**Background**

A rental firm hires out electric yard tractors, together with the charging equipment for each depot. Drivers forget to plug in, and plugs get dropped and driven over. The firm wants a column-mounted charging robot that stands beside a parking bay, finds the tractor's inlet and connects the plug of a separate charger. Units move between sites, get knocked, and are repaired by depot fitters.

**Goals**

- Serve inlets 750 to 1,300 mm above ground. The nominal inlet face is 0.8 m to one side of the column's centre and 0.75 m in front of it; tractors stop within 150 mm of this, both ways.
- Accept inlets tilted up or down by up to 12° and rolled up to 10°.
- Carry 8 kg of plug and cable; push and draw with 140 N.
- If power fails while connected, let the tractor settle or rise 35 mm with no more than 200 N on the inlet.
- Without power, let one person draw the plug with 200 N or less and move the machine clear.
- Let fitters change any damaged outer panel on site without removing the moving parts.

**Constraints**

- 100 units a year, at a works cost of about €30,000.
- Plug: combined type 2 to IEC 62196-3, on a 36 mm cable that stays off the ground.
- No fence: contact with people is limited to ISO/TS 15066.
- Outdoors, IP54, -20 to +45 °C.
- Supply: 230 V, 1,200 W.
- Height up to 2.6 m; footprint up to 350 x 300 mm; mass up to 160 kg.
- The maker builds special machinery in small batches. No single tool may cost over €8,000, and two fitters build each unit from sub-units tested on the bench.

---

**What the bay asks of the machine**

The inlet may lie anywhere in a 300 x 300 mm square, over 550 mm of height. The plug must arrive square to it, push with 140 N, then stay connected while the tractor moves. Three cases size the machine: the push at the most awkward pose, the overhung weight at full reach, and a power cut with the plug in.

**Layout: lift the weight once, then fold sideways**

1. **A vertical lift, then three upright pivots.** A six-axis arm on a fixed post would have to hold its own weight at the shoulder. The payload alone asks 8 x 9.81 x 1.13 m = 89 Nm there, before any link. Weight doesn't turn upright pivots, so a person can swing them without power. A horizontal beam on slides would stand in the lane permanently and need more long seals.

2. **Two links of 450 mm.** At the far corner of the parking square the yaw axis is √(615² + 620²) = 873 mm from the shoulder; the links reach 900 mm. At the near corner it is 449 mm away, which needs 120° at the elbow, of 148° available.

3. **800 mm of lift.** The plug's centre travels from 631 to 1,431 mm. One stage is enough, and the column ends at 2,299 mm with its beacon.

**A column with two slots**

4. **An extruded 6063 mast.** A welded steel tube would weigh nearly three times as much for the same section, and its rail seats would need milling after welding. One extrusion die gives the cells, screw ports and rail pads; only the pads and their shoulders are milled. Taking the 68 kg of carriage, arm and cable at 1 m gives 670 Nm. The four M10 base screws stand 56 mm apart in the short direction: 670 / (2 x 0.056) = 6 kN each.

5. **A 20 x 5 ball screw hung from the top.** The load keeps it in tension, and a needle bearing lets its foot float. The float springs carry 667 N of the drive's rated 1,000 N. The 1.5 Nm brake sees 667 x 0.005 x 0.9 / 2π = 0.5 Nm, so no counterweight is needed. A 6 mm key in the screw's top winds the lift by hand.

6. **Four fins through two 22 mm slots.** The rails stay behind the covers. A stainless spring band on magnet tapes closes each slot, and shoes draw it back only behind the carriage's shield.

**Giving way when the tractor moves**

7. **A sprung float between nut and carriage.** A braked screw would hold the plug rigidly while the tractor settles. Two springs of 1.45 N/mm, compressed by 230 mm, carry 2 x 1.45 x 230 = 667 N. Over 40 mm the force changes by only 116 N. Ball plungers hold the carriage centred in normal work.

8. **A 20 mm slide along the plug.** Its spring is preloaded to 4.95 x 31 = 153 N, above the 140 N push, so it should stay seated until the tractor pushes back. That is only 9% over, so the spring's load tolerance must be set to keep it above 140 N.

9. **A rocking cam plate in the nose.** Four sprung followers centre it. The payload hangs 90 mm ahead of the pivot and asks 7.1 Nm, and the push, 11 mm below it, adds 140 x 0.011 = 1.5 Nm; the lower springs hold 2 x 196 x 0.0255 = 10 Nm. The nose's own weight has still to be added. The upper followers stop on their collars after 0.2 mm, so any droop ends at about 0.5°.

**Torque, joint by joint**

| Joint | Worst need | Rated |
|---|---|---|
| Shoulder | both links square to the plug: 140 x 0.9 = 126 Nm | 137 Nm |
| Elbow | 140 x 0.45 = 63 Nm | 67 Nm |
| Yaw | the push passes through its axis; sideways it gives 34 / 0.375 = 91 N | 34 Nm |
| Pitch | payload: 78.5 x 0.279 = 22 Nm, plus the holder | 38 Nm |
| Roll | payload at 12°: 1.2 Nm, plus cable drag | 7.8 Nm |

10. **Flat motors beside the three pivots.** A 2:1 belt and a 100:1 hollow strain-wave unit let power and bus cables pass through each axis. At 126 Nm the shoulder motor gives 0.63 Nm before losses. Crossed roller bearings take the overhang. Torque sensors detect contact.

11. **One design for pitch and roll.** Both use the same frameless motor, rotor shaft, brake and encoder, with different reducers.

**Making a hundred a year**

- **Links, head frame and shoulder bracket:** sand-cast A356. Milling the upper arm from solid would start with 682 x 232 x 170 mm, or 73 kg of aluminium. A pattern should fit the tooling limit; a die-casting die wouldn't. The castings need draft and stock on their joint faces; links and head frame are also cored.
- **Covers:** 2 mm 5052 sheet, laser-cut and bent, so a spare needs no tool. The centre cover is extruded, with a stiffening box between the slots, and sawn into two halves that a milled splice joins.
- **Large curved housings:** ASA, vacuum-formed with draft.
- **Nose shells, pods, bezel and ducts:** sintered PA12. Injection moulds would break the tooling limit.
- **Decks, wrist housings and the mount's base:** milled or turned 6061; cam plate and followers are hardened 420 stainless.
- **Bought:** rails, screw, reducers, motors, drives, bearings, controllers, camera, radar and plug.

**Cables that turn with the arm**

Power and bus pass an energy chain beside the mast, a duct through one slot, then the three hollow joints. Each link carries the drive for its own motor, which keeps motor leads out of the joints. Clips before the drives keep twist off the plugs. The charging cable stays outside, clamped to the carriage.

**Building and repairing it**

1. Screw mast to base, and push the rails against their shoulders.
2. Fit the foot block with its motor. Build the float on the bench and fit it with the ball screw.
3. Fit the carriage plate, then tighten the top plate with the carriage run up, so that the nut lines up the fixed bearing.
4. Add bands, fins, duct and chain; hang the wired electronics tray; close the column.
5. Fit bracket and shield, then upper arm, forearm and head, each with its tested drive module.
6. Fit slide, wrist, compliant mount and plug.

A rear door gives access to the units on the tray. Hatches reach the forearm's drive and belt, but belts are changed with the module on the bench.

**Check against the brief**

- **Height and parking square:** met; 631 to 1,431 mm, and 873 of 900 mm at the far corner. A 750 mm inlet that needs the plug pointing 12° up asks 750 - 385 x sin 12° = 670 mm. The last 40 mm of travel start 8 mm lower, with the carriage 31 mm above the lower buffer; wrist legs 30 mm shorter would leave 1 mm. A 1,300 mm inlet that needs the plug pointing 12° down, and then rises 35 mm, asks 1,300 + 385 x sin 12° + 35 = 1,415 mm.
- **Tilt and roll:** met; ±15° and ±12°.
- **8 kg and 140 N:** met on drive torque. The shoulder has 11 Nm to spare and the elbow 4 Nm, before friction and cable pull. Inside the parking square they need only 140 x 0.62 = 87 Nm and 140 x 0.24 = 34 Nm.
- **Settling without power:** met on travel. The float gives 40 mm, and at a 750 mm inlet that needs the plug pointing 12° up, the carriage stands 670 - 631 = 39 mm above its lower buffer, for the 35 mm asked. This sets the length of the wrist's two legs: 30 mm shorter, they would leave only 9 mm. Force is to be tested; I estimate 130 N to leave the detent and 160 N at the end.
- **Drawing the plug by hand:** to be tested; estimate 175 N. The arm is then pushed aside against the pivots' parking brakes, which slip.
- **Panels changed on site:** met by the layout; the stiffness and sealing of two joints are to be tested. In one piece, the centre cover would be trapped behind the shoulder bracket, and the head's lower pan would come off only after plug holder and roll joint. The cover is parted across at 1,350 mm, the middle of its slots. Each half comes off after the front halves, with the carriage run to the other end: the bracket's foot then stands at 1,155 + 400 = 1,555 mm, or the upper arm's hood at 1,680 - 400 = 1,280 mm. A splice takes the place of the cover's box at the joint, because the carriage leaves no room to fix it to the mast. The pan is parted across its boot opening, with a strap inside each side; its halves slide off forward and backward, 319 - 173 - 89 = 57 mm above the nose. Both joints are screwed from outside and laid in sealant. The front halves come off sideways once the column's side covers, the carriage's covers and the cable hanger block are removed.
- **Plug standard:** met by the bought plug.
- **Cable off the ground:** tight; its front loop rides with the carriage and clears the ground by about 70 mm at the lowest position. To be tested.
- **ISO/TS 15066:** not yet met. At 100° of shoulder travel the upper arm would close to about 2 mm from the collar and could crush a hand, while the parking square asks for less than 40°. Two pins on the bracket's shelf therefore end its travel at 60°. The arm's side then stands √(80² + 134²) - 116 = 40 mm from the collar's bend, which is what its round root leaves there at every angle, and 136 mm from the collar's outer edge. The elbow still has such a trap: at 148° the forearm is 5° from the chin, a gap under 40 mm. Its stop pins must move nearer to the 120° that the square asks. The shoulder stops at 28 Nm, or 140 N at 200 mm; that is the limit for a hand, but a face bears 65 N and the arm passes at head height, so lower stop torques must be worked out.
- **IP54 and temperature:** to be tested; a 50 W heater serves the cold end. There is no fan for the hot end, so the column's heat balance at +45 °C in the sun must be calculated.
- **1,200 W:** to be tested. The supplies can deliver 1,000 + 200 W before losses and heater, so the controller must limit simultaneous motion.
- **Size:** met; 2,299 mm high, with a plinth about 306 x 240 mm over its screws.
- **Mass:** estimates run from 122 to 137 kg; to be weighed.
- **Volume and tooling:** the processes suit 100 a year; tools are not yet priced.
- **Bench-built sub-units:** met; float, drive modules and wrist joints are built apart.
- **€30,000:** not costed. Extrusions, sand castings, tool-free sheet and shared wrist parts serve it.

One question stays open in sensing: the plug hides the inlet from the camera over the last stretch, so the robot sights it from a stand-off and goes in on its encoders. An error budget must show, before release, that the mount can take up what is left.

design.py (build123d, millimetres) builds the pieces and their assembly, and ends with product, the parts list, where each made piece names the folder of its shop programs. Its other words: bodies: what moves as one, the first standing still; joins: how the copies of a body hold; joints: a tree, each at 0 in the pose drawn; holds_by: the pair that keeps a setting, or hand, or load; stops: copies that meet at the end of a range; couples: gears, screws, belts and cables; followers: pushed along until they touch; springs: their two ends; cables: drawn only; order: each copy with the way it comes from, and how far; show: about six seconds of the product at work; stands: false if it is held, hung or bolted down; mounted: what a wall, door or bench holds; slings: cloth or cord fast to two bodies; bends: pressed aside as the other moves; yearly: how many are made in a year; spec: the ratings, loads, sizes and flows of such a product; turn: leaves its place by turning; drives: what moves each axis; tools: tool points with their payload; unit: two parts of one bought reducer or screw. Part 1 of 6:

FILE: design.py
"""Column-mounted charging robot for yard tractors: a lift, three upright pivots, pitch and roll, and a plug mount that yields."""

import math
from collections import defaultdict
from functools import cache
from typing import NamedTuple

from build123d import *


UP, DOWN, LEFT, RIGHT, FRONT, BACK = (0, 0, 1), (0, 0, -1), (-1, 0, 0), (1, 0, 0), (0, -1, 0), (0, 1, 0)
ON, UNDER = (Align.CENTER, Align.CENTER, Align.MIN), (Align.CENTER, Align.CENTER, Align.MAX)
SIDES = (-1, 1)

# Metric screws and fits
PITCH = {3: 0.5, 4: 0.7, 5: 0.8, 6: 1, 8: 1.25, 10: 1.5, 20: 1.5}
CLEARANCE = {3: 3.4, 4: 4.5, 5: 5.5, 6: 6.6, 8: 9, 10: 11}
HEAD_D = {3: 5.5, 4: 7, 5: 8.5, 6: 10, 8: 13, 10: 16}
COUNTERBORE = {3: 6.5, 4: 8, 5: 10, 6: 11, 8: 15, 10: 18}
KEY = {3: 2.5, 4: 3, 5: 4, 6: 5, 8: 6, 10: 8}
SLIP, TIGHT, BEARING_FIT, LEAD_IN, SQUEEZE = 0.04, 0.02, 0.01, 0.5, 0.4

# Column: an octagon of bent sheet round an extruded mast
COLUMN_W, COLUMN_D, COLUMN_CORNER = 300, 240, 70
SKIN, BEND_R, SEAM, FORMED, TRIM, GASKET_T = 2, 3, 2, 3, 0.1, 1.6
PLINTH_H, SIDE_LAP = 148, 22
PLINTH_PLAY, BASE_TAPE, SEAM_SEAL = 1, (15, 1.5), (16, 1.5, 2.5)  # foam round the base plate, and the flange, its thickness and the web of the seals in the side seams
TOP_Z, TOP_SLOPE, BAND_T, BAND_W, CAP_T = 2128, 10, 25, 20, 18
SLOT_X, SLOT_W, SLOT_Z = 44, 22, (594, 2106)
COVER_SCREW_Z, PLINTH_SCREW_Z = (260, 797, 1924), 100
HANGING_SCREW_Z, SPINE, SEAM_LAP = 1560, (24, 14), 8  # the front and back covers' own screws, and the centre cover's box and laps
CENTRE_JOINT, SPLICE, SPLICE_SCREW = sum(SLOT_Z) / 2, (52, 3, 280), (7, (82, 126))  # where the centre cover is parted; its splice's width, flange and length; and the splice's screws, out of reach of the other half's wiper
DOOR_OPENING, DOOR_Z, DOOR_LAP, DOOR_SCREWS = 124, (210, 1510), 15, 6  # on the back
BEACON_Z, BEACON_D, BEACON_BASE, BEACON_H, BEACON_PCD = 2233, 110, 13, 66, 70
BASE_T, ANCHOR, GLAND_AT, EARTH_X, LUG_T = 20, (65, 88), (22, 85), 122, 0.8
MAST_W, MAST_D, MAST_WALL, MAST_BACK, MAST_TOP = 200, 76, 4, 32, 2088
PORT, PORT_BOSS, RECESS_W, RECESS_Y = (90, 28), 20, 80, -22
TOP_PLATE_T, CAP_POSTS = 15, ((65, -75, 85), (96, 0, 70))  # x, y and height
CENTRE_SCREW_X, CENTRE_SCREW_Z = 20, (COVER_SCREW_Z[0], 555, MAST_TOP + TOP_PLATE_T / 2)
STOP_BUTTON_Z, ISOLATOR_Z, VENT_Z, BOND_AT = 1600, 1720, 1900, (62, COLUMN_D / 2, 172)  # on the back

# Lift
STROKE, CARRIAGE_Z = 800, 1350
RAIL_X, RAIL_Y, RAIL_PAD, RAIL_L, RAIL_PITCH, RAIL_SHOULDER = 62, -42, 32, 1420, 60, 4
SCREW_Y, SCREW_D, SCREW_LEAD, JOURNAL, SUPPORT_D = -58, 20, 5, 15, 40
NUT_D, NUT_PCD, NUT_BLOCK, NUT_CORNER, NUT_Z = 36, 47, (96, 48, 20), 18, -165
PLATE_W, PLATE_T, PLATE_L, BLOCK_ROW = 180, 20, 640, 250
FIN_W, FIN_H, FIN_FOOT, FIN_FOOT_T, FIN_Z, FIN_TUNNEL = 18, 24, 62, 8, (100, 235), (33, 1.2)
FIN_SCREW_X, FIN_SCREW_Z, BRACKET_SCREW_Z, SHIELD_SCREW_Z = 22, (112, 167, 222), (130, 180), 215
STRIP_W, STRIP_T, STRIP_OVERRUN, TAPE_T, CLAMP_FACE_Y, STRIP_CLAMP_H = 32, 0.2, 8, 1, -103, 15
STRIP_RAMP, STRIP_R, STRIP_LIFT = (250, 300), 100, 0.3  # where the carriage draws the strips back, their radius there, and their gap to its plate
SHOE_Z, SHOE_T, SHOE_BAR, SHOE_SCREW_Z = (236, 320), 6, 13, 292
DUCT_Z, DUCT_LEVELS, DUCT_R, DUCT_WALL, DUCT_AXIS, DUCT_LIP = (16, 70), (34, 42, 50), 24, 1.5, (-61, 31), 21
FOOT_Z, FOOT_W, FOOT_EAR, FOOT_SCREW_Z = (535, 612), 112, 15, (12, 65)
SPIGOT_DEPTH, FOOT_SEAT = 62, 26 - 2 * TIGHT  # seat of an HK 2012 RS needle bearing, in which the screw's foot floats
FOOT_SEAT_DEPTH, FOOT_SHOULDER = 12, 22  # the bearing is pressed down onto a shoulder
BUFFER_D, BUFFER_H, BUFFER_Y = 18, 18, -91
SWITCH_X, SWITCH_T, GROMMET_D, GROMMET_Z = -24, 10, 14, (895, 1805)
LIFT_FLANGE, LIFT_SPIGOT, LIFT_PCD, LIFT_SHAFT, LIFT_MOTOR_L = 60, 50, 70, 14, 135  # 60 mm servo flange
CHAIN, CHAIN_R, CHAIN_PITCH, CHAIN_X, CHAIN_HANG, CHAIN_BRACKET = (24, 17), 60, 20, -114, 220, (3.5, 32)  # width and height, and the end brackets' thickness and length
ANCHOR_REACH, ANCHOR_SCREW = (20, 26), 18
TRAY_T, TRAY_Z, TRAY_SCREW_Z, EARTH_BAR_Z, EARTH_BAR_X = 4, (200, 1520), (220, 660, 1080, 1500), 222, (-30, -18, -6, 6, 18, 30)

# Float between ball nut and carriage: heights from the carriage's middle
# Two springs carry the 68 kg of carriage, arm and charging cable, and two ball plungers keep them centred up to about 130 N, with the guides' drag.
# Beyond that the carriage follows the vehicle, or a hand, 40 mm up or down at 2.9 N/mm, with or without power.
FLOAT, FLOAT_X, FLOAT_Z, FLOAT_H, FLOAT_PLAY, FLOAT_SCREW = 40, 34, 92, 40, 1, (22, 7)
FLOAT_ROD_D, FLOAT_ROD_SEAT, FLOAT_BUSH, SPRING_GUIDE, FLOAT_WASHER = 12, 6, (14, 12), (21, 13), (18, 6.4, 1.6)
DETENT_GROOVE, DETENT_BALL, PLUNGER_M, PLUNGER_L, PLUNGER_GAP = (4, 1.4), 5, 8, 16, 0.3  # the groove's width and depth, with flanks at 45 degrees
FLOAT_SPRING = dict(wire=3.2, outer=29, active_coils=43, free_length=447, fitted_length=FLOAT_Z - FLOAT_H // 2 - NUT_Z - NUT_BLOCK[2])
SWITCH_Z = (CARRIAGE_Z + NUT_Z - STROKE / 2 + 5, CARRIAGE_Z + FLOAT_Z + (FLOAT_H + STROKE) / 2 - 5)  # nut block and float block pass 2 mm from them, just before the buffers
FLOAT_SENSOR_AT = (-NUT_BLOCK[0] / 2 - 10, NUT_Z + NUT_BLOCK[2] / 2)  # beside the nut block

# Carriage
SHIELD_Y, SHIELD_FLAT, SHIELD_Z, SHIELD_CAP_H, COLLAR_Z = -146, 160, (945, 1711), 28, 1452
WIPER_T, WIPER_BITE, WIPER_FOOT, END_TAB, SHELF_GASKET_T, CHIN_GASKET = 1.5, 0.5, (88, 98, 2), (11, 24), 8, (2, 8, 0.7)  # the seals behind the shield, and the tabs of its ends
RADAR_Z, RADAR_D, BEZEL = 1045, 80, (117, 150, 45)
BRACKET_W, BRACKET_T, BRACKET_L, SHELF_T, GUSSET_T = 132, 15, 390, 18, 11
CHIN_R, CHIN_BAND, CHIN_DROP = 110, 91, 256
CHIN_SCREW, CHIN_LUG, CHIN_STAY = (14, 29), (44, 14, 36), (60.8, 44, 10)  # the stay: where it starts, its length and its drop
CABLE_D, CLAMP_AT, CLAMP, RESTRICTOR = 36, (210, -105, 1300), (66, 80, 24), (42, 150)
HANGER_BLOCK_X, HANGER_BLOCK_Z, HANGER_BLOCK_T, HANGER_BLOCK_H = 64, 1250, 13, 50

# Arm: each link's origin is the output face of the joint at its root, with x along the link
SHOULDER_Y, SHOULDER_Z, LINK = -280, 1446, 450
ELBOW_RISE, YAW_DROP, ELBOW_POSE = 132, 217, -90
WALL, RIM, PAD, PAD_PROUD, EDGE_R = 4.5, 14, 14, 2, 10
UPPER_R, UPPER_TOP, UPPER_DRAFT, UPPER_STEP, HATCH_R, HATCH_L = 116, 186, 1.5, (160, 222), 52, 100
HOOD_H, HOOD_BAND, HOOD_INSET, HOOD_T, HOOD_GAP, HOOD_POST_X, HOOD_POST_Y, UPPER_DRIVE_X = 48, 8, 34, 3, 2, (20, 225, 430), 66, 225
RIB_T, RIB_ANGLES, CLIP, CLIP_OFF = 4, (0, 60, -60, 120, -120), (8, 24, 17), 61  # ribs from the elbow's pad, and the clips that stand 33 clear of the drives' plugs
FORE_R, FORE_NOSE, FORE_CORNER, FORE_DRAFT, FORE_STEP, FORE_TIP_TOP = 113, 561, 62, 7, (196, 277), -131
FORE_HATCH_X, FORE_HATCH_SEAT, FORE_DRIVE_X = LINK - HATCH_L, 3, 345
FOAM_T, FOAM_SEAT = 1.5, 1  # gaskets of hatches and lid, and the depth of their rebates
HEAD_X, HEAD_W, HEAD_CORNER, HEAD_DRAFT = (-112, 500), 222, (48, 54), 7
HEAD_SEAM, HEAD_SEAM_SLOPE, HEAD_BOTTOM, HEAD_CHIN = -117, 1.6, -173, (-50, 28)
LID_T, LID_SCREW_X, LID_SCREW_Y, BAY, BAY_BOSSES = 3, (-25, 171, 370), 91, (190, 470, 160), ((215, 55), (445, 55))
PAN_T, PAN_GAP, PAN_SCREW_X, BAY_FLOOR, COMPUTER, COMPUTER_X, YAW_DRIVE_X = 3, 2, (-32, 400), -92, (110, 100, 50), 380, 270
DISTRIBUTOR, DISTRIBUTOR_AT = (24, 44, 26), (276, 53)

# Drive modules: z = 0 is the reducer's output face, and x points to the motor
GAP, DECK_T, DECK_FLANGE, SPIGOT_H, OUTPUT_H, PIN_PROUD = 9, 16, 7, 3, 22, 7
SHOULDER_TAP_DRILL = dict(depth=10.6, tip=1.3)  # the shoulder reducer's holes in its deck: their full diameter's depth, and the drill's point
BELT_PITCH, BELT_W, BELT_T, TEETH, MOTOR_X, TOOTH = 5, 9, 1.2, (44, 22), 91, (3.2, 2.2, 0.45)  # HTD 350-5M-09: a groove's width, depth and tip radius
PULLEY_HUB, PULLEY_W, BRIDGE_T, MOTOR_PCD, MOTOR_SHAFT, ENCODER_H = 8, 12, 5, 52, 10, 10
DRIVE, DRIVE_SCREW, MOTOR_BRAKE_H, ENCODER_GAP = (48, 58, 20), 33, 16, 0.75
DRIVE_SOCKET, TORQUE_SENSOR = (19, 10.5), (4, 80)  # the pitch and height of a drive's sockets; the thickness and arc of a torque sensor's housing


class Reducer(NamedTuple):
    """Catalogue sizes of a strain-wave unit with its crossed roller bearing."""
    size: int
    case_d: float
    case_t: float
    case_pcd: float
    case_m: int
    case_n: int
    out_d: float
    out_pcd: float
    out_m: int
    pilot: float
    grams: int


class Module(NamedTuple):
    """A belt-driven joint on its deck."""
    name: str
    reducer: Reducer
    shaft_d: float
    tube_d: float
    motor: tuple  # watts, diameter, length, grams
    brake: tuple  # torque and diameter of the parking brake on its back
    length: float  # of the reducer, below its seat
    seal: tuple  # type and section of the V-ring
    opening: tuple  # radius of the link's opening, and distance of its second centre
    deck_m: int
    post_y: float
    pin: tuple  # radius and angle of the two stop pins
    dowel: tuple  # their diameter and length


# The stop pins meet at 60.4 degrees of the shoulder, 150.4 of the elbow and 137.5 of the yaw: before any cover does.
# These upright pivots bear no weight, so their brakes only park them: with the gears' drag they slip at about 53, 26 and 20 Nm, and a hand moves the arm without power.
SHOULDER = Module("Shoulder", Reducer(32, 142, 27, 132, 5, 12, 115, 100, 6, 85, 4400), 45, 34, (400, 90, 42, 1140), (0.14, 32), 29, ("VL-120", 6.5), (87, 52), 6, 54, (80, 71), (12, 20))
ELBOW = Module("Elbow", Reducer(25, 110, 20, 102, 4, 12, 90, 77, 5, 60, 2100), 38, 27, (200, 90, 30, 740), (0.06, 26), 24, ("VA-90", 6), (87, 52), 6, 54, (80, 21), (12, 20))
YAW = Module("Yaw", Reducer(20, 90, 20, 84, 3, 12, 75, 62, 4, 50, 1380), 30, 20, (100, 68, 28, 470), (0.06, 26), 24, ("VA-75", 6), (62, 70), 5, 43, (54, 146), (8, 16))
PITCH_REDUCER = Reducer(20, 90, 16, 84, 3, 12, 75, 62, 4, 50, 900)  # rated 40 Nm, 82 at peak
ROLL_REDUCER = Reducer(14, 70, 16, 64, 3, 8, 54, 44, 3, 36, 480)  # rated 7.8 Nm, 28 at peak


class Guide(NamedTuple):
    """Catalogue sizes of a profile rail and its block."""
    rail_w: float
    rail_h: float
    height: float
    block_w: float
    block_l: float
    holes: float
    m: int


LIFT_GUIDE, SLIDE_GUIDE = Guide(23, 22, 40, 48, 84, 35, 6), Guide(15, 12.5, 24, 34, 57, 26, 4)

# Sprung slide and fork under the head
FORK_X, WRIST_DROP, SLIDE = 50, 319, 20
SLIDE_Y, SLIDE_Z, SLIDE_RAIL, SLIDE_STOP_X, SLIDE_STOP = 33, -122, (80, 140), (-2, 177), (14, 88, 44)
YOKE, LEG_T, LEG_R, LEG_SCREW_X, LEG_DOWEL, LEG_DOWEL_X = (90, 104, 20), 12, 42, (-36, 0, 36), (6, 20), 24
PITCH_STOP, PITCH_PIN, PITCH_PIN_X, ROLL_STOP, ROLL_STOP_R, STOP_PLATE_T = 15.5, (10, 30), 24, 14, 41, 3
SLIDE_SPRING = dict(wire=2.5, outer=20, active_coils=15, free_length=106, fitted_length=75)

# Wrist joints: depths below the reducer's output face
WRIST_OUTPUT_H, SEAT_Z, STATOR_Z, WEB_Z, BRAKE_H, WRIST_END = 14, -30, (-33, -53), (-55, -62), 14, -90
STATOR_D, ROTOR_D, ROTOR_BORE, REAR_D, BRAKE_PCD, ROD_D = 50, 30, 20, 58, 38, (5, 6, 4)  # the rod's head, stem and tail
ROTOR_SEAT = (26 - BEARING_FIT, 5)  # seat of a 6803 bearing
LEAD_Z, LEAD_OFF, DRIVE_STACK = (-56, -75.5, -79.5), 9, 25  # where the leads of stator, brake and encoder leave, how far aside the last two do, and the spacers between the two drives
WAVE_Z, FRONT_BEARING_Z, HUB_Z, MAGNET_Z, DRIVE_END, DRIVE_FLAT = (-15, -26), -33, (-63, -75.5), (-75.7, -81.5), 15, 6.5
PITCH_BLOCK, ROLL_D, ROLL_FLANGE, ROLL_PCD, PITCH_CAP_PCD = (100, 84), 72, (92, 8), 82, 72

# Compliant mount: heights above the roll output
CAM_D, CAM_BASE_H, CAM_CAP_T, CAM_PLATE_Z, CAM_R, CAM_DEPTH, CAM_ANGLE, PIVOT_Z = 96, 34, 4, (44, 54), 36, 2.7, 140, 49
FOLLOWER_D, FOLLOWER_CROWN, FOLLOWER_COLLAR, FOLLOWER_TRAVEL, SPRING_POCKET = 8, 8, (19, 31, 33.8), 5.5, (21, 30)
SENSOR_D, SENSOR_L, SENSOR_R, ROLL_PIN, ROLL_PIN_R, ROLL_GIVE = 6.5, 32, 40, (8, 30), 39, 6
SENSOR_ANGLES, SHIM_T = (0, 90, 180), 0.5
# The lower pair of springs (196 N each) carries plug and cable, the upper has 62 N each: the plug gives way at 10 Nm downward and in roll, and at 6.6 Nm sideways.
CAM_SPRING = dict(wire=2.6, outer=20, active_coils=4.5, free_length=37, fitted_length=27)
UPPER_CAM_SPRING = dict(wire=1.8, outer=20, active_coils=4, free_length=41, fitted_length=27)

# Holder: its origin is where pitch and roll cross, and the plug points to -x
PLUG_Z, TAIL_D, SADDLE, CAP_SCREW_Y, CAMERA = -11, 56, (44, 88, 49), 36, (38, 60, 28)
PLUG_X, PLUG_W, PLUG_H, PLUG_NOSE = (-264, -385), 70, 94, 40
PRINT_WALL = 2
TAIL_FLAT, TAIL_PIN, NOSE_OPENING, NOSE_BOOT_Z, NOSE_BOOT_WAY = 25, (6, 12), 136.5, -63, 45.5
BOOT_BEARING, BOOT_BEARING_RACE, BOOT_GLUE = (139.7, 127, 6.35), 2.9, 0.05  # a sealed thin-section ball bearing of 5 x 5 1/2 x 1/4 inch, the width of each ring with its seal, and the boot's glue line in it
LENS_SEALS = ((TAIL_D, 3), (14, 2))  # O-rings on the plug's tail and the camera's barrels
WRIST_ROWS = ((-74, -82, 47, 80), (-20, -82, 47, 80), (150, -72, 47, 80), (166, -62, 44, 70))  # x, z0, z1, half width
POD_X, POD_Z, POD_T, POD_SCREW_X = (-25, 170), (-60, 47), 13, (10, 135)
POD_CAP = ((-26, 45), (-76, 45), (-74, 28), (-58, 4), (-52, -56), (-26, -58))
# x, z0, z1, half width, lower and upper corner; toward the rear the top falls and is round, so that it passes the pan at full pitch and roll while slide and mount give
NOSE_ROWS = ((-88, -82, 73, 72, 48, 70), (-140, -72, 74, 70, 48, 67), (-190, -60, 83, 64, 43, 52), (-238, -55, 89, 58, 38, 38))
RING_T, LENS_T, LENS_Y, LENS_Z = 10, 14, 18, 52
BOOT_X, BOOT_W, BOOT_R, BOOT_FOLD, BOOT_FOLDS, BOOT_WALL, WRIST_SEAL_T = (-72, 138), 160, 30, 9, 7, 2.5, 8


# ---------------------------------------------------------------- sketches and features

def polar(radius, angle, z=0.0, x=0.0):
    return (x + radius * math.cos(math.radians(angle)), radius * math.sin(math.radians(angle)), z)


def ring(pcd, count, z=0.0, start=None):
    return [polar(pcd / 2, (180 / count if start is None else start) + 360 * k / count, z) for k in range(count)]


def octagon(grow=0.0):
    """The column's corners, anticlockwise from the left side."""
    x, y, lean = COLUMN_W / 2 + grow, COLUMN_D / 2 + grow, grow * math.tan(math.pi / 8)
    a, b = COLUMN_W / 2 - COLUMN_CORNER + lean, COLUMN_D / 2 - COLUMN_CORNER + lean
    return [(-x, -b), (-a, -y), (a, -y), (x, -b), (x, b), (a, y), (-a, y), (-x, b)]


def outline(points, radius=0.0, plane=Plane.XY):
    """A polygon whose corners are rounded by radius, or by their own third number."""
    with BuildSketch(plane) as sketch:
        corners = [p[:2] for p in points]
        area = sum(a[0] * b[1] - a[1] * b[0] for a, b in zip(corners, corners[1:] + corners[:1]))
        Polygon(*(corners if area > 0 else corners[::-1]), align=None)
        for p in points:
            if r := (p[2] if len(p) > 2 else radius):
                fillet(sketch.vertices().sort_by_distance((p[0], p[1], 0))[0], r)
    return sketch.sketch


def panel(x0, x1, y0, y1, radius=0.0, plane=Plane.XY):
    return outline([(x0, y0), (x1, y0), (x1, y1), (x0, y1)], radius, plane)


def stadium(x0, x1, radius, z=0.0):
    with BuildSketch(Plane.XY.offset(z)) as sketch, Locations(((x0 + x1) / 2, 0)):
        SlotCenterToCenter(x1 - x0, 2 * radius) if x1 > x0 else Circle(radius)
    return sketch.sketch


def belted(circles, plane=Plane.XY):
    """The outline of a band drawn round circles (x, y, radius), which are given anticlockwise."""
    spans = []
    for (x0, y0, r0), (x1, y1, r1) in zip(circles, circles[1:] + circles[:1]):
        out = math.atan2(y1 - y0, x1 - x0) - math.acos((r0 - r1) / math.hypot(x1 - x0, y1 - y0))
        spans.append((Vector(x0 + r0 * math.cos(out), y0 + r0 * math.sin(out)), Vector(x1 + r1 * math.cos(out), y1 + r1 * math.sin(out))))
    with BuildSketch(plane) as sketch:
        with BuildLine():
            for (a, b), (c, _) in zip(spans, spans[1:] + spans[:1]):
                Line(a, b)
                TangentArc(b, c, tangent=b - a)
        make_face()
    return sketch.sketch


def folded(points, thickness, radius, plane=Plane.XY):
    """The section of a bent sheet whose outer face runs anticlockwise through points."""
    ways = [(Vector(b) - Vector(a)).normalized() for a, b in zip(points, points[1:])]
    normals = [Vector(-w.Y, w.X) for w in ways]
    inner = [Vector(p) + (m + n) * thickness / (1 + m.dot(n)) for p, m, n in zip(points, normals[:1] + normals, normals + normals[-1:])]
    bent = [0 < k < len(points) - 1 for k in range(len(points))]
    return outline([(*p, (radius + thickness) * b) for p, b in zip(points, bent)] + [(p.X, p.Y, radius * b) for p, b in zip(inner, bent)][::-1], plane=plane)


def turned(profile, mode=Mode.ADD):
    """Revolves (radius, z) about the z axis."""
    revolve(outline(profile, plane=Plane.XZ), Axis.Z, mode=mode)


def sleeve(outer, bore, z0, z1, mode=Mode.ADD):
    turned([(bore / 2, z0), (outer / 2, z0), (outer / 2, z1), (bore / 2, z1)], mode)


def raised(sketch, amount, way=UP, mode=Mode.ADD):
    extrude(sketch, amount, dir=way, mode=mode)


def sunk(sketch, amount, way=DOWN):
    extrude(sketch, amount, dir=way, mode=Mode.SUBTRACT)


def block(x0, x1, y0, y1, z0, z1, mode=Mode.ADD):
    with Locations(((x0 + x1) / 2, (y0 + y1) / 2, (z0 + z1) / 2)):
        Box(abs(x1 - x0), abs(y1 - y0), abs(z1 - z0), mode=mode)


def pegs(points, way, d, length, mode=Mode.ADD):
    with Locations(*[Plane(p, z_dir=way).location for p in points]):
        Cylinder(d / 2, length, align=ON, mode=mode)


class Drilling(NamedTuple):
    """A pattern of like holes; each starts at its point and runs along way."""
    points: list
    way: tuple
    d: float
    depth: float
    through: bool = True
    m: float = 0
    thread: float = 0
    ream: bool = False
    counterbore: float = 0
    countersink: float = 0
    tip: float = 0  # length of the drill's point, where it matters


def drilled(points, way, d, depth, through=True):
    return Drilling(points, way, d, depth, through)


def cleared(points, way, m, depth, counterbore=0, countersunk=False):
    return Drilling(points, way, CLEARANCE[m], depth, m=m, counterbore=counterbore, countersink=round(2.24 * m + 0.2, 1) * countersunk)


def tapped(points, way, m, length, through=False):
    return Drilling(points, way, round(m - PITCH[m], 1), length if through else length + 2.5 * PITCH[m], through, m, length)


def reamed(points, way, d, depth, through=True):
    return Drilling(points, way, d, depth, through, ream=True)


def dowelled(points, way, d, depth, through=True):
    """Reamed under size, for a dowel pin that is pressed in."""
    return reamed(points, way, round(0.9975 * d, 2), depth, through)


def drill(holes):
    for h in holes.values():
        steps = [(h.d / 2, 0), (h.d / 2, h.depth)]
        if h.thread:
            steps = [(h.m / 2, 0), (h.m / 2, h.thread)] + [(h.d / 2, h.thread), (h.d / 2, h.depth)] * (not h.through)
        elif h.counterbore:
            steps = [(COUNTERBORE[h.m] / 2, 0), (COUNTERBORE[h.m] / 2, h.counterbore), (h.d / 2, h.counterbore), steps[1]]
        elif h.countersink:
            steps = [(h.countersink / 2, 0), (h.d / 2, (h.countersink - h.d) / 2), steps[1]]
        tool = Solid.revolve(outline([(0, 0), *steps, (0, h.depth + h.tip)], plane=Plane.XZ).face(), 360, Axis.Z)
        with Locations(*[Plane(p, z_dir=h.way).location for p in h.points]):
            add(tool, mode=Mode.SUBTRACT)


def threads(holes):
    return [{"male": False, "d": h.m, "pitch": PITCH[h.m], "from": list(p), "to": list(Vector(p) + Vector(h.way) * h.thread)} for h in holes.values() if h.thread for p in h.points]


def stud(d, start, end, pitch=None):
    return {"male": True, "d": d, "pitch": pitch or PITCH[d], "from": list(start), "to": list(end)}


# ---------------------------------------------------------------- standard parts

def socket(z, across, depth):
    with BuildSketch(Plane.XY.offset(z)) as key:
        RegularPolygon(across / 2, 6, major_radius=False)
    sunk(key.sketch, depth)


def shank(m, length):
    lead = min(0.12 * m, 0.6)
    return [(0, -length), (m / 2 - lead, -length), (m / 2, lead - length)]


@cache
def make_cap_screw(m, length):
    r = HEAD_D[m] / 2
    with BuildPart() as screw:
        turned([*shank(m, length), (m / 2, 0), (r, 0), (r, 0.9 * m), (r - 0.1 * m, m), (0, m)])
        socket(m, KEY[m], 0.55 * m)
    return screw.part


@cache
def make_button_screw(m, length):
    r, h = (1.9 * m if m < 6 else 1.75 * m) / 2, 0.55 * m
    with BuildPart() as screw:
        turned([*shank(m, length), (m / 2, 0), (r, 0), (r, 0.15 * h), (0.8 * r, 0.6 * h), (0.42 * r, h), (0, h)])
        socket(h, 0.6 * m, 0.6 * h)
    return screw.part


@cache
def make_countersunk_screw(m, length):
    with BuildPart() as screw:
        turned([*shank(m, length), (m / 2, -0.62 * m), (1.12 * m, 0), (0, 0)])
        socket(0, 0.62 * m, 0.44 * m)
    return screw.part


@cache
def make_hexagon_screw(m, length):
    with BuildPart() as screw:
        turned([*shank(m, length), (m / 2, 0), (0, 0)])
        with BuildSketch():
            RegularPolygon(HEAD_D[m] / 2, 6, major_radius=False)
        extrude(amount=0.7 * m)
    return screw.part


@cache
def make_set_screw(m, length):
    with BuildPart() as screw:
        turned([*shank(m, length), (m / 2, 0), (0, 0)])
        socket(0, m / 2, m / 2)
    return screw.part


@cache
def make_tapping_screw(d, length):
    with BuildPart() as screw:
        turned([(0, -length), (0.1 * d, -length), (d / 2, 0.8 * d - length), (d / 2, 0), (0.95 * d, 0), (0.95 * d, 0.48 * d), (0.62 * d, 0.83 * d), (0, 0.83 * d)])
        socket(0.83 * d, 0.6 * d, 0.45 * d)
    return screw.part


@cache
def make_nut(m):
    with BuildPart() as nut:
        with BuildSketch():
            RegularPolygon(KEY[m], 6, major_radius=False)
            Circle(m / 2, mode=Mode.SUBTRACT)
        extrude(amount=5.2)
    return nut.part


@cache
def make_dowel(d, length):
    with BuildPart() as dowel:
        Cylinder(d / 2, length, align=ON)
        chamfer(dowel.edges().filter_by(GeomType.CIRCLE), min(0.1 * d, 0.8))
    return dowel.part


@cache
def make_spacer(m, length, screwed):
    """Hexagon spacer, with a stud below z = 0 and a tapped hole in its top."""
    with BuildPart() as spacer:
        with BuildSketch():
            RegularPolygon((m + 3) / 2, 6, major_radius=False)
        extrude(amount=length)
        Cylinder(m / 2, screwed, align=UNDER)
        pegs([(0, 0, length)], DOWN, m, 12, Mode.SUBTRACT)
    return spacer.part


@cache
def make_sleeve(outer, bore, length):
    """A plain ring or barrel, standing on z = 0: bearing ring, hub, washer, magnet, sensor or coil spring."""
    with BuildPart() as piece:
        sleeve(outer, bore, 0, length)
    return piece.part


def keyed_section(d, flat, z=0.0):
    """A round with a flat toward +y."""
    with BuildSketch(Plane.XY.offset(z)) as section:
        Circle(d / 2)
        with Locations((0, flat + d / 2)):
            Rectangle(d, d, mode=Mode.SUBTRACT)
    return section.sketch


@cache
def make_keyed_hub(outer, length):
    """A hub whose bore has the flat of the rotor shaft's end."""
    with BuildPart() as hub:
        Cylinder(outer / 2, length, align=ON)
        sunk(keyed_section(DRIVE_END, DRIVE_FLAT), length, UP)
    return hub.part


def make_o_ring(bore, cord):
    with BuildPart() as o_ring:
        Torus((bore + cord) / 2, cord / 2)
    return o_ring.part


def make_spring(spring):
    return make_sleeve(spring["outer"], spring["outer"] - 2 * spring["wire"], spring["fitted_length"])


def rail_holes(guide, length):
    count = int(length // RAIL_PITCH) + 1
    return {"seat": cleared([(RAIL_PITCH * (k - (count - 1) / 2), 0, guide.rail_h) for k in range(count)], DOWN, guide.m, guide.rail_h, 1.5 * guide.m - (guide.m < 5) * 1.5)}


@cache
def make_rail(guide, length):
    w, h = guide.rail_w / 2, guide.rail_h
    flank = [(w, 0), (w, 0.3 * h), (0.8 * w, 0.42 * h), (0.8 * w, 0.62 * h), (w, 0.75 * h), (w, h)]
    with BuildPart() as rail:
        extrude(outline(flank + [(-y, z) for y, z in flank[::-1]], plane=Plane.YZ), length / 2, both=True)
        drill(rail_holes(guide, length))
    return rail.part


def block_holes(guide):
    a = guide.holes / 2
    return {"table": tapped([(i * a, j * a, guide.height) for i in SIDES for j in SIDES], DOWN, guide.m, guide.m + 4, True)}


@cache
def make_guide_block(guide):
    w, h, play = guide.rail_w / 2, guide.rail_h, 0.05
    flank = [(w + play, 0), (w + play, 0.31 * h), (0.8 * w + play, 0.43 * h), (0.8 * w + play, 0.61 * h), (w + play, 0.74 * h), (w + play, h + play)]
    with BuildPart() as runner:
        extrude(panel(-guide.block_w / 2, guide.block_w / 2, 0.3 * h, guide.height, 1.5, Plane.YZ), guide.block_l / 2, both=True)
        extrude(outline(flank + [(-y, z) for y, z in flank[::-1]], plane=Plane.YZ), guide.block_l, both=True, mode=Mode.SUBTRACT)
        drill(block_holes(guide))
    return runner.part


def device_holes(size, m=4):
    return {"ears": cleared([(0, s * (size[1] / 2 + m + 1), 3) for s in SIDES], DOWN, m, 3)}


@cache
def make_device(size, finned=False, m=4, sockets=False):
    """A boxed electrical unit on a foot plate with two ears."""
    w, h, d = size
    with BuildPart() as device:
        raised(panel(-w / 2, w / 2, -h / 2 - 2 * m - 1, h / 2 + 2 * m + 1, 3), 3)
        raised(panel(-w / 2, w / 2, -h / 2, h / 2, 2), d)
        if finned:
            with Locations((0, 0, d)), GridLocations(8, 0, int(w // 8) - 1, 1):
                Box(4, h, 0.25 * d, align=UNDER, mode=Mode.SUBTRACT)
        else:
            for s in SIDES:  # the steps in which its plugs sit
                block(-w / 2 + 4, w / 2 - 4, s * h / 2, s * 0.36 * h, 0.75 * d, d, Mode.SUBTRACT)
        for side in [Plane.YZ.offset(s * w / 2) for s in SIDES] * sockets:  # the seam round each keyed, locking plug in its socket
            for y0, y1 in ((2 - h / 2, -11), (-10, 10), (11, h / 2 - 2)):
                seam = [outline([(y0 + k, 4 + k), (y1 - k, 4 + k), (y1 - k, 17 - k), (y0 + 3 + k, 17 - k), (y0 + k, 14 - k)], plane=side) for k in (0, 0.6)]
                extrude(seam[0] - seam[1], 2, both=True, mode=Mode.SUBTRACT)
        drill(device_holes(size, m))
    return device.part


# ---------------------------------------------------------------- column

MAST_L = MAST_TOP - BASE_T
PORTS = [(i * PORT[0], j * PORT[1]) for i in SIDES for j in SIDES]
PLATE_BACK = RAIL_Y - LIFT_GUIDE.height
PLATE_FRONT = PLATE_BACK - PLATE_T
FIN_FRONT = PLATE_FRONT - FIN_H
COVER_TOP, COVER_BACK, RAIL_EDGE = TOP_Z - SEAM, SKIN - COLUMN_D / 2, RAIL_X + LIFT_GUIDE.rail_w / 2
SLOPE = Location((0, 0, COVER_TOP), (-TOP_SLOPE, 0, 0))

base_holes = {
    "mast": cleared([(x, y, 0) for x, y in PORTS], UP, 10, BASE_T, 11),
    "anchors": drilled([(i * ANCHOR[0], j * ANCHOR[1], 0) for i in SIDES for j in SIDES], UP, 18, BASE_T),  # for M16 anchors
    "glands": tapped([(s * GLAND_AT[0], GLAND_AT[1], 0) for s in SIDES], UP, 20, BASE_T, True),  # M20 x 1.5
    "earth": tapped([(EARTH_X, 0, 0)], UP, 6, BASE_T, True),
}


def make_base_plate():
    with BuildPart() as base:
        raised(outline(octagon(-SKIN - PLINTH_PLAY), BEND_R - PLINTH_PLAY), BASE_T)
        drill(base_holes)
    return base.part


def mast_section(stock=0.0):
    """Three cells, two rail pads with the shoulders that the rails are pushed against, a recess for the ball screw, and a screw port in each corner."""
    x, y, recess, boss = MAST_W / 2, MAST_D / 2, RECESS_W / 2, PORT_BOSS
    pad, back = RAIL_X + RAIL_PAD / 2, MAST_BACK
    shoulder = [(RAIL_EDGE - stock, RAIL_Y - stock, 0), (RAIL_EDGE - stock, RAIL_Y - RAIL_SHOULDER, 0), (pad, RAIL_Y - RAIL_SHOULDER, 1)]
    half = [(recess, RECESS_Y, 2), (recess, RAIL_Y - stock, 0), *shoulder, (pad, -y, 1), (x, -y, 3), (x, y, 3), (x - boss, y, 1), (x - boss, back, 2)]
    cell = [(recess + MAST_WALL, RAIL_Y + 11), (x - boss, RAIL_Y + 11), (x - boss, boss - y), (x - MAST_WALL, boss - y), (x - MAST_WALL, y - boss), (x - boss, y - boss), (x - boss, back - MAST_WALL), (recess + MAST_WALL, back - MAST_WALL)]
    with BuildSketch() as section:
        add(outline(half + [(-a, b, r) for a, b, r in half[::-1]]))
        add(panel(-recess, recess, RECESS_Y + MAST_WALL, back - MAST_WALL, 3), mode=Mode.SUBTRACT)
        for s in SIDES:
            add(outline([(s * a, b) for a, b in cell], 3), mode=Mode.SUBTRACT)
        with Locations(*PORTS):
            Circle((10 - PITCH[10]) / 2, mode=Mode.SUBTRACT)
    return section.sketch


PORT_WALL = MAST_W / 2 - PORT[0] - 1
mast_holes = {
    "rails": tapped([(s * RAIL_X, RAIL_Y, CARRIAGE_Z - BASE_T + p[0]) for s in SIDES for p in rail_holes(LIFT_GUIDE, RAIL_L)["seat"].points], BACK, 6, 11, True),
    "foot": tapped([(s * RAIL_X, RAIL_Y, FOOT_Z[0] - BASE_T + z) for s in SIDES for z in FOOT_SCREW_Z], BACK, 6, 11, True),
    "switches": tapped([(SWITCH_X, RECESS_Y, z - BASE_T + s * 6) for z in SWITCH_Z for s in SIDES], BACK, 3, MAST_WALL, True),
    "leads": drilled([(SWITCH_X, RECESS_Y, z - BASE_T) for z in GROMMET_Z], BACK, GROMMET_D, MAST_BACK - RECESS_Y),
    "tray": tapped([(s * PORT[0], MAST_D / 2, z - BASE_T) for s in SIDES for z in TRAY_SCREW_Z], FRONT, 5, PORT_WALL, True),
    "left": tapped([(-MAST_W / 2, s * PORT[1], z - BASE_T) for s in SIDES for z in (PLINTH_SCREW_Z, HANGING_SCREW_Z, *COVER_SCREW_Z)], RIGHT, 5, PORT_WALL, True),
    "right": tapped([(MAST_W / 2, s * PORT[1], z - BASE_T) for s in SIDES for z in (PLINTH_SCREW_Z, HANGING_SCREW_Z, *COVER_SCREW_Z)], LEFT, 5, PORT_WALL, True),
    "centre": tapped([(s * CENTRE_SCREW_X, RECESS_Y, CENTRE_SCREW_Z[0] - BASE_T) for s in SIDES], BACK, 4, MAST_WALL, True),
    "anchor": tapped([(-MAST_W / 2, PORT[1], CARRIAGE_Z - BASE_T + s * 9) for s in SIDES], RIGHT, 5, PORT_WALL, True),
    "lower ports": tapped([(x, y, 0) for x, y in PORTS], UP, 10, 32),
    "upper ports": tapped([(x, y, MAST_L) for x, y in PORTS], DOWN, 10, 26),
}


def make_earth_lug():
    with BuildPart() as lug:
        raised(belted([(0, 0, 6), (0, 12, 3)]), LUG_T)
        sleeve(6.4, 0, 0, LUG_T, Mode.SUBTRACT)
    return lug.part


def make_grommet():
    r, wall = GROMMET_D / 2, MAST_WALL
    with BuildPart() as grommet:
        turned([(r - 1.5, 1.2), (r + 1.5, 1.2), (r + 1.5, 0), (r, 0), (r, -wall), (r + 0.7, -wall), (r - 0.5, -wall - 1.5), (r - 1.5, -wall - 1.5)])
    return grommet.part


def make_mast():
    with BuildPart() as mast:
        raised(mast_section(), MAST_L)
        drill(mast_holes)
    return mast.part


# The foot block carries the lift motor, the screw's floating bearing and the lower buffer; its origin is the motor's flange.
FOOT_H, FOOT_FRONT, FOOT_BACK = FOOT_Z[1] - FOOT_Z[0], CLAMP_FACE_Y - SCREW_Y, RAIL_Y - SCREW_Y
CLAMP_Z = (FOOT_Z[1] - STRIP_CLAMP_H / 2, MAST_TOP + STRIP_CLAMP_H / 2)
foot_holes = {
    "motor": tapped(ring(LIFT_PCD, 4), UP, 5, 12),
    "buffer": tapped([(0, BUFFER_Y - SCREW_Y, FOOT_H)], DOWN, 5, 10),
    "mast": cleared([(s * RAIL_X, FOOT_BACK - FOOT_EAR, z) for s in SIDES for z in FOOT_SCREW_Z], BACK, 6, FOOT_EAR),
    "strips": tapped([(s * SLOT_X, FOOT_FRONT, CLAMP_Z[0] - FOOT_Z[0]) for s in SIDES], BACK, 4, 14.5),
    "centre": tapped([(s * CENTRE_SCREW_X, FOOT_FRONT, CENTRE_SCREW_Z[1] - FOOT_Z[0]) for s in SIDES], BACK, 4, 9),
    "window": drilled([(8, FOOT_FRONT, 47)], BACK, 14, 26),  # for the key of the coupling's upper hub
    "drain": drilled([(0, FOOT_FRONT, 6)], BACK, 6, 24),
}


def foot_outline():
    """Its ears fit between the rails' shoulders."""
    ear, x, nose, face = RAIL_EDGE - SLIP, FOOT_W / 2, RECESS_W / 2 - 9, FOOT_BACK - FOOT_EAR
    half = [(x, FOOT_FRONT, 2), (x, FOOT_FRONT + 16, 3), (x - 12, FOOT_FRONT + 26, 8.5), (x - 12, face, 8.5), (ear, face, 2), (ear, FOOT_BACK, 0), (nose, FOOT_BACK, 8.5), (nose, 32, 3)]
    return outline(half + [(-a, b, r) for a, b, r in half[::-1]])


def make_foot_block():
    with BuildPart() as foot:
        raised(foot_outline(), FOOT_H)
        sleeve(LIFT_SPIGOT, 0, 0, SPIGOT_DEPTH, Mode.SUBTRACT)
        sleeve(FOOT_SHOULDER, 0, 0, FOOT_H, Mode.SUBTRACT)
        sleeve(FOOT_SEAT, 0, FOOT_H - FOOT_SEAT_DEPTH, FOOT_H, Mode.SUBTRACT)
        drill(foot_holes)
    return foot.part


top_holes = {
    "mast": cleared([(x, y, TOP_PLATE_T) for x, y in PORTS], DOWN, 10, TOP_PLATE_T),
    "bearing": tapped([(x, y + SCREW_Y, TOP_PLATE_T) for x, y, _ in ring(50, 4)], DOWN, 5, TOP_PLATE_T, True),  # FK15
    "cap": tapped([(s * x, y, TOP_PLATE_T) for x, y, _ in CAP_POSTS for s in SIDES], DOWN, 5, TOP_PLATE_T, True),
    "buffer": tapped([(0, BUFFER_Y, TOP_PLATE_T)], DOWN, 5, TOP_PLATE_T, True),
    "strips": tapped([(s * SLOT_X, CLAMP_FACE_Y, CLAMP_Z[1] - MAST_TOP) for s in SIDES], BACK, 4, 14.5),
    "centre": tapped([(s * CENTRE_SCREW_X, CLAMP_FACE_Y, CENTRE_SCREW_Z[2] - MAST_TOP) for s in SIDES], BACK, 4, 9),
}


def make_top_plate():
    half = [(80, CLAMP_FACE_Y), (104, CLAMP_FACE_Y + 24), (104, MAST_D / 2 + 4)]
    with BuildPart() as plate:
        raised(outline(half + [(-x, y) for x, y in half[::-1]], 8), TOP_PLATE_T)
        pegs([(0, SCREW_Y, 0)], UP, SUPPORT_D, TOP_PLATE_T, Mode.SUBTRACT)
        drill(top_holes)
    return plate.part


# Each slot is shut by a spring band that clings to magnet tapes behind its edges; only behind the carriage's shield is it drawn back, through the fins.
# Strip, shoes and duct lie on the carriage plate's face: x across the column, y up it, and z to the front.
STRIP_Z = (SLOT_Z[0] - STRIP_OVERRUN, SLOT_Z[1] + STRIP_OVERRUN)
STRIP_OUT = PLATE_FRONT - COVER_BACK - TAPE_T - STRIP_T  # the back of a strip where it lies on its tapes
STRIP_ANGLE = math.atan2(STRIP_OUT - STRIP_LIFT, STRIP_RAMP[1] - STRIP_RAMP[0])
strip_holes = {"ends": cleared([(0, z - CARRIAGE_Z, STRIP_OUT) for z in CLAMP_Z], UP, 4, STRIP_T)}


def strip_line(side, off, end):
    """One half of a line that runs at a distance in front of a strip's back, from the carriage outward."""
    (y0, y1), shift = STRIP_RAMP, off * math.tan(STRIP_ANGLE / 2)
    return [(side * (y0 - shift), STRIP_LIFT + off, STRIP_R - off), (side * (y1 - shift), STRIP_OUT + off, STRIP_R + off), (end, STRIP_OUT + off, 0)]


def make_slot_strip():
    low, high = (z - CARRIAGE_Z for z in STRIP_Z)
    back, front = (strip_line(-1, off, low)[::-1] + strip_line(1, off, high) for off in (0, STRIP_T))
    with BuildPart() as strip:
        extrude(outline(back + front[::-1], plane=Plane.YZ), STRIP_W / 2, both=True)
        drill(strip_holes)
    return strip.part


def make_magnet_tape():
    with BuildPart() as tape:
        Box((STRIP_W - SLOT_W) / 2, (STRIP_Z[1] - STRIP_Z[0]) / 2 - 1, TAPE_T, align=ON)
    return tape.part


STRIP_CLAMP_T = CLAMP_FACE_Y - PLATE_FRONT + STRIP_OUT
strip_clamp_holes = {"screw": cleared([(0, 0, STRIP_CLAMP_T)], DOWN, 4, STRIP_CLAMP_T)}


def make_strip_clamp():
    with BuildPart() as clamp:
        raised(panel(-STRIP_W / 2, STRIP_W / 2, -STRIP_CLAMP_H / 2, STRIP_CLAMP_H / 2, 1), STRIP_CLAMP_T)
        drill(strip_clamp_holes)
    return clamp.part


slot_end_holes = {"screw": cleared([(0, 0, TAPE_T + SKIN)], DOWN, 4, TAPE_T + SKIN, countersunk=True)}


def make_slot_end():
    """Clamps the strip and fills the slot's end flush; its ramp leads a finger out, so that the carriage meets no edge to shear it on."""
    w, end, top = SLOT_W / 2 - 0.3, SLOT_Z[0] - CLAMP_Z[0] + 0.3, TAPE_T + SKIN
    with BuildPart() as wedge:
        raised(panel(-w, w, end, 22, 5.7), top)
        extrude(outline([(6, top), (22, TAPE_T), (22, top)], plane=Plane.YZ), w, both=True, mode=Mode.SUBTRACT)
        block(-w, w, STRIP_Z[0] - CLAMP_Z[0], 0, 0, TAPE_T)
        drill(slot_end_holes)
    return wedge.part


def skin_line(back=False):
    """Half of the octagon, from the middle of one side to the middle of the other."""
    points = [(-COLUMN_W / 2, -SEAM / 2), *octagon()[:4], (COLUMN_W / 2, -SEAM / 2)]
    return [(-x, -y) for x, y in points] if back else points


def front_line(side):
    """From the middle of one side round to the slot, on whose line the front is parted."""
    points = [(-side * x, y) for x, y in [*skin_line()[:3], (-SLOT_X - SEAM / 4, -COLUMN_D / 2)]]
    return points[::-side]


def side_line(side):
    (x, y0), (_, y1) = octagon(SKIN)[3:5]
    return [(side * a, side * b) for a, b in ((x - SIDE_LAP, y0 - SIDE_LAP), (x, y0), (x, y1), (x - SIDE_LAP, y1 + SIDE_LAP))]


def skin_holes(sides, rows, levels, grow=0.0):
    return {s: cleared([(s * (COLUMN_W / 2 + grow), j * PORT[1], z) for j in rows for z in levels], (-s, 0, 0), 5, SKIN) for s in sides}


def column_sheet(line):
    """A cover from the plinth up to the sloping top."""
    raised(folded(line, SKIN, BEND_R, Plane.XY.offset(PLINTH_H + SEAM)), TOP_Z)
    split(bisect_by=Plane(SLOPE), keep=Keep.BOTTOM)


def slots():
    return [(s * SLOT_X - SLOT_W / 2, s * SLOT_X + SLOT_W / 2, *SLOT_Z) for s in SIDES]


centre_holes = {
    "lower": cleared([(s * CENTRE_SCREW_X, -COLUMN_D / 2, z) for s in SIDES for z in CENTRE_SCREW_Z[:2]], BACK, 4, SKIN),
    "top": drilled([(s * CENTRE_SCREW_X, -COLUMN_D / 2, CENTRE_SCREW_Z[2]) for s in SIDES], BACK, 6, SKIN)._replace(m=4),  # wide, so that the cover can grow in the sun
    "splice": cleared([(i * SPLICE_SCREW[0], -COLUMN_D / 2, CENTRE_JOINT + j * z) for i in SIDES for j in SIDES for z in SPLICE_SCREW[1]], BACK, 3, SKIN, countersunk=True),  # flush, under the wipers
}
DOOR_SCREW_X, DOOR_RUN = (DOOR_OPENING + DOOR_LAP) / 2, (DOOR_Z[1] - DOOR_Z[0] + DOOR_LAP) / (DOOR_SCREWS - 1)

door_holes = {"rim": cleared([(s * DOOR_SCREW_X, DOOR_Z[0] - DOOR_LAP / 2 + k * DOOR_RUN, SKIN) for s in SIDES for k in range(DOOR_SCREWS)], DOWN, 4, SKIN)}
back_cover_holes = skin_holes(SIDES, [1], (HANGING_SCREW_Z, *COVER_SCREW_Z)) | {
    "buttons": drilled([(0, COLUMN_D / 2, z) for z in (STOP_BUTTON_Z, ISOLATOR_Z)], FRONT, 22.5, SKIN),  # IEC 60947-5-1 panel holes
    "bond": cleared([BOND_AT], FRONT, 6, SKIN),
    "vent": drilled([(0, COLUMN_D / 2, VENT_Z)], FRONT, 12.5, SKIN),
    "door": drilled([(x, COLUMN_D / 2, z) for x, z, _ in door_holes["rim"].points], FRONT, 5.4, SKIN),  # for self-clinching nuts M4
}
plinth_holes = skin_holes(SIDES, [-1], [PLINTH_SCREW_Z])


def front_cover_holes(side):
    return skin_holes([side], [-1], (HANGING_SCREW_Z, *COVER_SCREW_Z))


def make_front_cover(side):
    """Once the carriage's covers and the hanger block are off, either half comes away sideways with the arm in place."""
    with BuildPart() as cover:
        column_sheet(front_line(side))
        sunk(panel(*slots()[side > 0], 6, Plane.XZ.offset(COLUMN_D / 2)), SKIN, BACK)
        drill(front_cover_holes(side))
    return cover.part


def centre_section():
    """A face, a box behind it that stiffens it between the slots, and a lap behind each seam."""
    w, (box_w, box_d), back = SLOT_X - SEAM / 4, SPINE, COVER_BACK
    lap = [(w, back + 0.2, 0), (w + SEAM_LAP, back + 0.2, 0), (w + SEAM_LAP, back + 0.2 + SKIN, 0.5), (w - 5, back + 0.2 + SKIN, 0.5), (w - 5, back, 0)]
    half = [(w, -COLUMN_D / 2, 0), *lap, (box_w / 2, back, 1), (box_w / 2, back + box_d, 2)]
    with BuildSketch() as section:
        add(outline(half + [(-x, y, r) for x, y, r in half[::-1]]))
        add(panel(SKIN - box_w / 2, box_w / 2 - SKIN, back, back + box_d - SKIN, 1), mode=Mode.SUBTRACT)
    return section.sketch


def lap_relief(side):
    return panel(side * (SLOT_X - SLOT_W / 2), side * (SLOT_X + SLOT_W), STRIP_Z[0] - 7, STRIP_Z[1] + 7, 6, Plane.XZ.offset(-COVER_BACK))


def make_centre_cover(half):
    """The upper (1) or lower (-1) half; either comes off forward with the carriage run to the other end, and leaves the splice on its neighbour."""
    with BuildPart() as cover:
        raised(centre_section().moved(Pos(0, 0, PLINTH_H + SEAM)), TOP_Z)
        split(bisect_by=Plane(SLOPE), keep=Keep.BOTTOM)
        for side, slot in zip(SIDES, slots()):
            sunk(lap_relief(side), 2 * SKIN, BACK)
            sunk(panel(*slot, 6, Plane.XZ.offset(COLUMN_D / 2)), SKIN, BACK)
        room = SPLICE[2] / 2 + 0.5
        block(-SPINE[0] / 2 - 2, SPINE[0] / 2 + 2, COVER_BACK, COVER_BACK + SPINE[1] + 1, CENTRE_JOINT - room, CENTRE_JOINT + room, Mode.SUBTRACT)
        drill(centre_holes)
        split(bisect_by=Plane.XY.offset(CENTRE_JOINT), keep=Keep.TOP if half > 0 else Keep.BOTTOM)
    return cover.part


splice_holes = {"cover": tapped([(i * SPLICE_SCREW[0], 0, j * z) for i in SIDES for j in SIDES for z in SPLICE_SCREW[1]], BACK, 3, 7)}


def make_centre_splice():
    """Takes the place of the centre cover's box at its joint, and laps the joint from behind, in sealant."""
    (w, t, length), (box_w, box_d) = SPLICE, SPINE
    half = [(w / 2, 0), (w / 2, t), (box_w / 2, t), (box_w / 2, box_d)]
    with BuildPart() as splice:
        extrude(outline(half + [(-x, y) for x, y in half[::-1]]), length / 2, both=True)
        drill(splice_holes)
    return splice.part


def door_plan(grow, plane=Plane.XY):
    return panel(-DOOR_OPENING / 2 - grow, DOOR_OPENING / 2 + grow, DOOR_Z[0] - grow, DOOR_Z[1] + grow, 6, plane)


def make_back_cover():
    with BuildPart() as cover:
        column_sheet(skin_line(back=True))
        sunk(door_plan(0, Plane.XZ.offset(-COLUMN_D / 2)), SKIN, FRONT)
        drill(back_cover_holes)
    return cover.part


def make_service_door():
    """It opens the whole tray and carries no wire."""
    with BuildPart() as door:
        raised(door_plan(DOOR_LAP), SKIN)
        drill(door_holes)
    return door.part


def make_door_gasket():
    with BuildPart() as gasket:
        raised(door_plan(DOOR_LAP), 1.5 * SEAM)
        sunk(door_plan(0), 1.5 * SEAM, UP)
        pegs([(x, y, 0) for x, y, _ in door_holes["rim"].points], UP, CLEARANCE[4], 1.5 * SEAM, Mode.SUBTRACT)
    return gasket.part


def make_clinch_nut():
    with BuildPart() as nut:
        turned([(2, -0.9), (2.7, -0.9), (2.7, 0), (3.95, 0), (3.95, 2), (2, 2)])
    return nut.part


def side_cover_holes(side):
    heads = skin_holes([side], SIDES, [HANGING_SCREW_Z], SKIN)[side]._replace(d=11)  # it passes over the heads of the other covers' own screws
    return skin_holes([side], SIDES, COVER_SCREW_Z, SKIN) | {"heads": heads}


def make_side_cover(side):
    with BuildPart() as cover:
        column_sheet(side_line(side))
        drill(side_cover_holes(side))
    return cover.part


def make_plinth():
    with BuildPart() as plinth:
        raised(folded(skin_line(), SKIN, BEND_R), PLINTH_H)
        drill(plinth_holes)
    return plinth.part


def make_base_tape():
    """Foam round the base plate's edge, which the plinth squeezes by a third."""
    (height, t), edge, corner = BASE_TAPE, -SKIN - PLINTH_PLAY, BEND_R - PLINTH_PLAY
    with BuildPart() as tape:
        raised(outline(octagon(edge + t), corner + t), height, DOWN)
        sunk(outline(octagon(edge), corner), height)
    return tape.part


def make_seam_seal():
    """Its flange laps both halves of the plinth from within, and they squeeze its web by a fifth."""
    w, t, web = SEAM_SEAL
    half = [(SKIN, web / 2), (0, web / 2), (0, w / 2), (-t, w / 2)]
    with BuildPart() as seal:
        raised(outline(half + [(x, -y) for x, y in half[::-1]]), PLINTH_H - BASE_T)
    return seal.part


def make_plinth_gasket():
    """Foam in the seam, which the covers' lower edges squeeze by a third."""
    with BuildPart() as gasket:
        raised(outline(octagon(), SKIN + BEND_R), 1.5 * SEAM)
        sunk(outline(octagon(-6), BEND_R), 1.5 * SEAM, UP)
    return gasket.part


def top_outline(grow, radius, plane=Plane.XY):
    """The octagon as the sloping top shows it."""
    return outline([(x, y / math.cos(math.radians(TOP_SLOPE))) for x, y in octagon(grow)], radius, plane)


BAND_AT = SLOPE * Pos(0, 0, SEAM)


def make_band_gasket():
    with BuildPart() as gasket:
        raised(top_outline(SKIN, 7), 1.5 * SEAM, DOWN)
        sunk(top_outline(-6, BEND_R), 1.5 * SEAM)
    return gasket.part


def make_light_band():
    with BuildPart() as band:
        raised(top_outline(SKIN + 1, 8), BAND_T)
        sunk(top_outline(SKIN + 1 - BAND_W, 6), BAND_T, UP)
    return band.part


def make_led_tape():
    with BuildPart() as tape:
        raised(top_outline(SKIN + 0.95 - BAND_W, 6), 12)
        sunk(top_outline(SKIN - 1 - BAND_W, 4), 12, UP)
    return tape.part


CAP_FOOT = MAST_TOP + TOP_PLATE_T
CAP_H, CAP_RIM = BEACON_Z - GASKET_T - CAP_FOOT, Plane(Pos(0, 0, -CAP_FOOT) * BAND_AT).offset(BAND_T)
cap_holes = {
    "beacon": cleared(ring(BEACON_PCD, 3, CAP_H - FORMED, 90), UP, 4, FORMED),
    "lead": drilled([(0, 0, CAP_H - FORMED)], UP, 14, FORMED),
    "posts": cleared([(s * x, y, height + FORMED) for x, y, height in CAP_POSTS for s in SIDES], DOWN, 5, FORMED),
}


def cap_body(inset=0.0, skirt=0.0):
    """A sloping lid with the beacon's conical foot, and four level seats for its screws."""
    with BuildPart() as body:
        rows = ((skirt / 13 - inset, -skirt), (-1 - inset, CAP_T - 5 - inset * 0.35), (-7 - inset * 0.35, CAP_T - inset))
        loft([top_outline(grow, 10 - inset, CAP_RIM.offset(z)) for grow, z in rows], ruled=True)
        with BuildPart(mode=Mode.PRIVATE) as raised_parts:
            turned([(0, CAP_H - 90), (97 - inset * 1.14, CAP_H - 90), (50 - inset * 0.6, CAP_H - inset, 8 - inset), (0, CAP_H - inset)])
            with Locations(*[(x, y, z - inset) for x, y, z in cap_holes["posts"].points]):
                add(Solid.revolve(outline([(0, -12), (17 - inset * 0.5, -12), (9 - inset * 0.5, 0, FORMED - inset), (0, 0)], plane=Plane.XZ).face(), 360, Axis.Z))
            split(bisect_by=CAP_RIM.offset(CAP_T - 5))
        add(raised_parts.part)
    return body.part


def make_column_cap():
    with BuildPart() as cap:
        add(cap_body(skirt=-TRIM))
        add(cap_body(FORMED, 1), mode=Mode.SUBTRACT)
        drill(cap_holes)
    return cap.part


beacon_holes = {"cap": tapped(ring(BEACON_PCD, 3, 0, 90), UP, 4, 10, True)}


def make_beacon_base():
    with BuildPart() as base:
        turned([(0, 0), (48, 0), (52, BEACON_BASE), (0, BEACON_BASE)])
        drill(beacon_holes)
    return base.part


def make_beacon_gasket():
    with BuildPart() as gasket:
        sleeve(90, 14, -SQUEEZE, GASKET_T)
        pegs(ring(BEACON_PCD, 3, GASKET_T, 90), DOWN, CLEARANCE[4], GASKET_T + SQUEEZE, Mode.SUBTRACT)
    return gasket.part


def make_beacon_lens():
    r, h = BEACON_D / 2, BEACON_H - BEACON_BASE
    with BuildPart() as lens:
        turned([(r - 6, 0), (r, 0, 3), (r - 2, h, 14), (0, h), (0, h - 3), (r - 6, h - 3, 11)])
    return lens.part


# Electrical units on the tray: x, z, size, whether finned, and what it is
DEVICES = {
    "Heater": (50, 300, (50, 100, 40), True, "enclosure heater 230 V 50 W with thermostat and thermal fuse", 220),
    "Breaker": (-40, 300, (72, 90, 68), False, "circuit breaker 230 V 10 A with 30 mA residual-current trip and surge arrester", 420),
    "Supply 48 V": (0, 520, (115, 240, 41), True, "power supply 230 V to 48 V 1000 W", 1700),
    "Supply 24 V": (-42, 770, (62, 150, 31), True, "power supply 230 V to 24 V 200 W", 470),
    "Contactor": (45, 770, (45, 80, 70), False, "two-channel safety contactor 48 V 25 A, coil 24 V", 330),
    "Lift drive": (20, 980, (100, 130, 40), True, "EtherCAT servo drive 48 V 30 A peak with STO, safely limited speed and brake output", 450),
    "Brake chopper": (-56, 990, (36, 100, 40), True, "brake chopper 48 V with its resistor of 50 W", 200),
    "Safety controller": (0, 1170, (90, 110, 70), False, "safety controller 24 V, PL d, with Safety over EtherCAT, two-channel inputs and lamp outputs", 380),
    "Motion controller": (0, 1320, (130, 100, 45), True, "EtherCAT motion controller 24 V 15 W", 650),
    "Router": (0, 1450, (85, 70, 25), False, "industrial router 24 V 5 W", 140),
    "Fuse block": (-61, 1450, (32, 70, 45), False, "four-way fuse block 24 V, with fuses of 4, 2, 2 and 1 A", 90),
}
earth_bar_holes = {"tray": cleared([(s * 44, 0, 12) for s in SIDES], DOWN, 4, 12)}
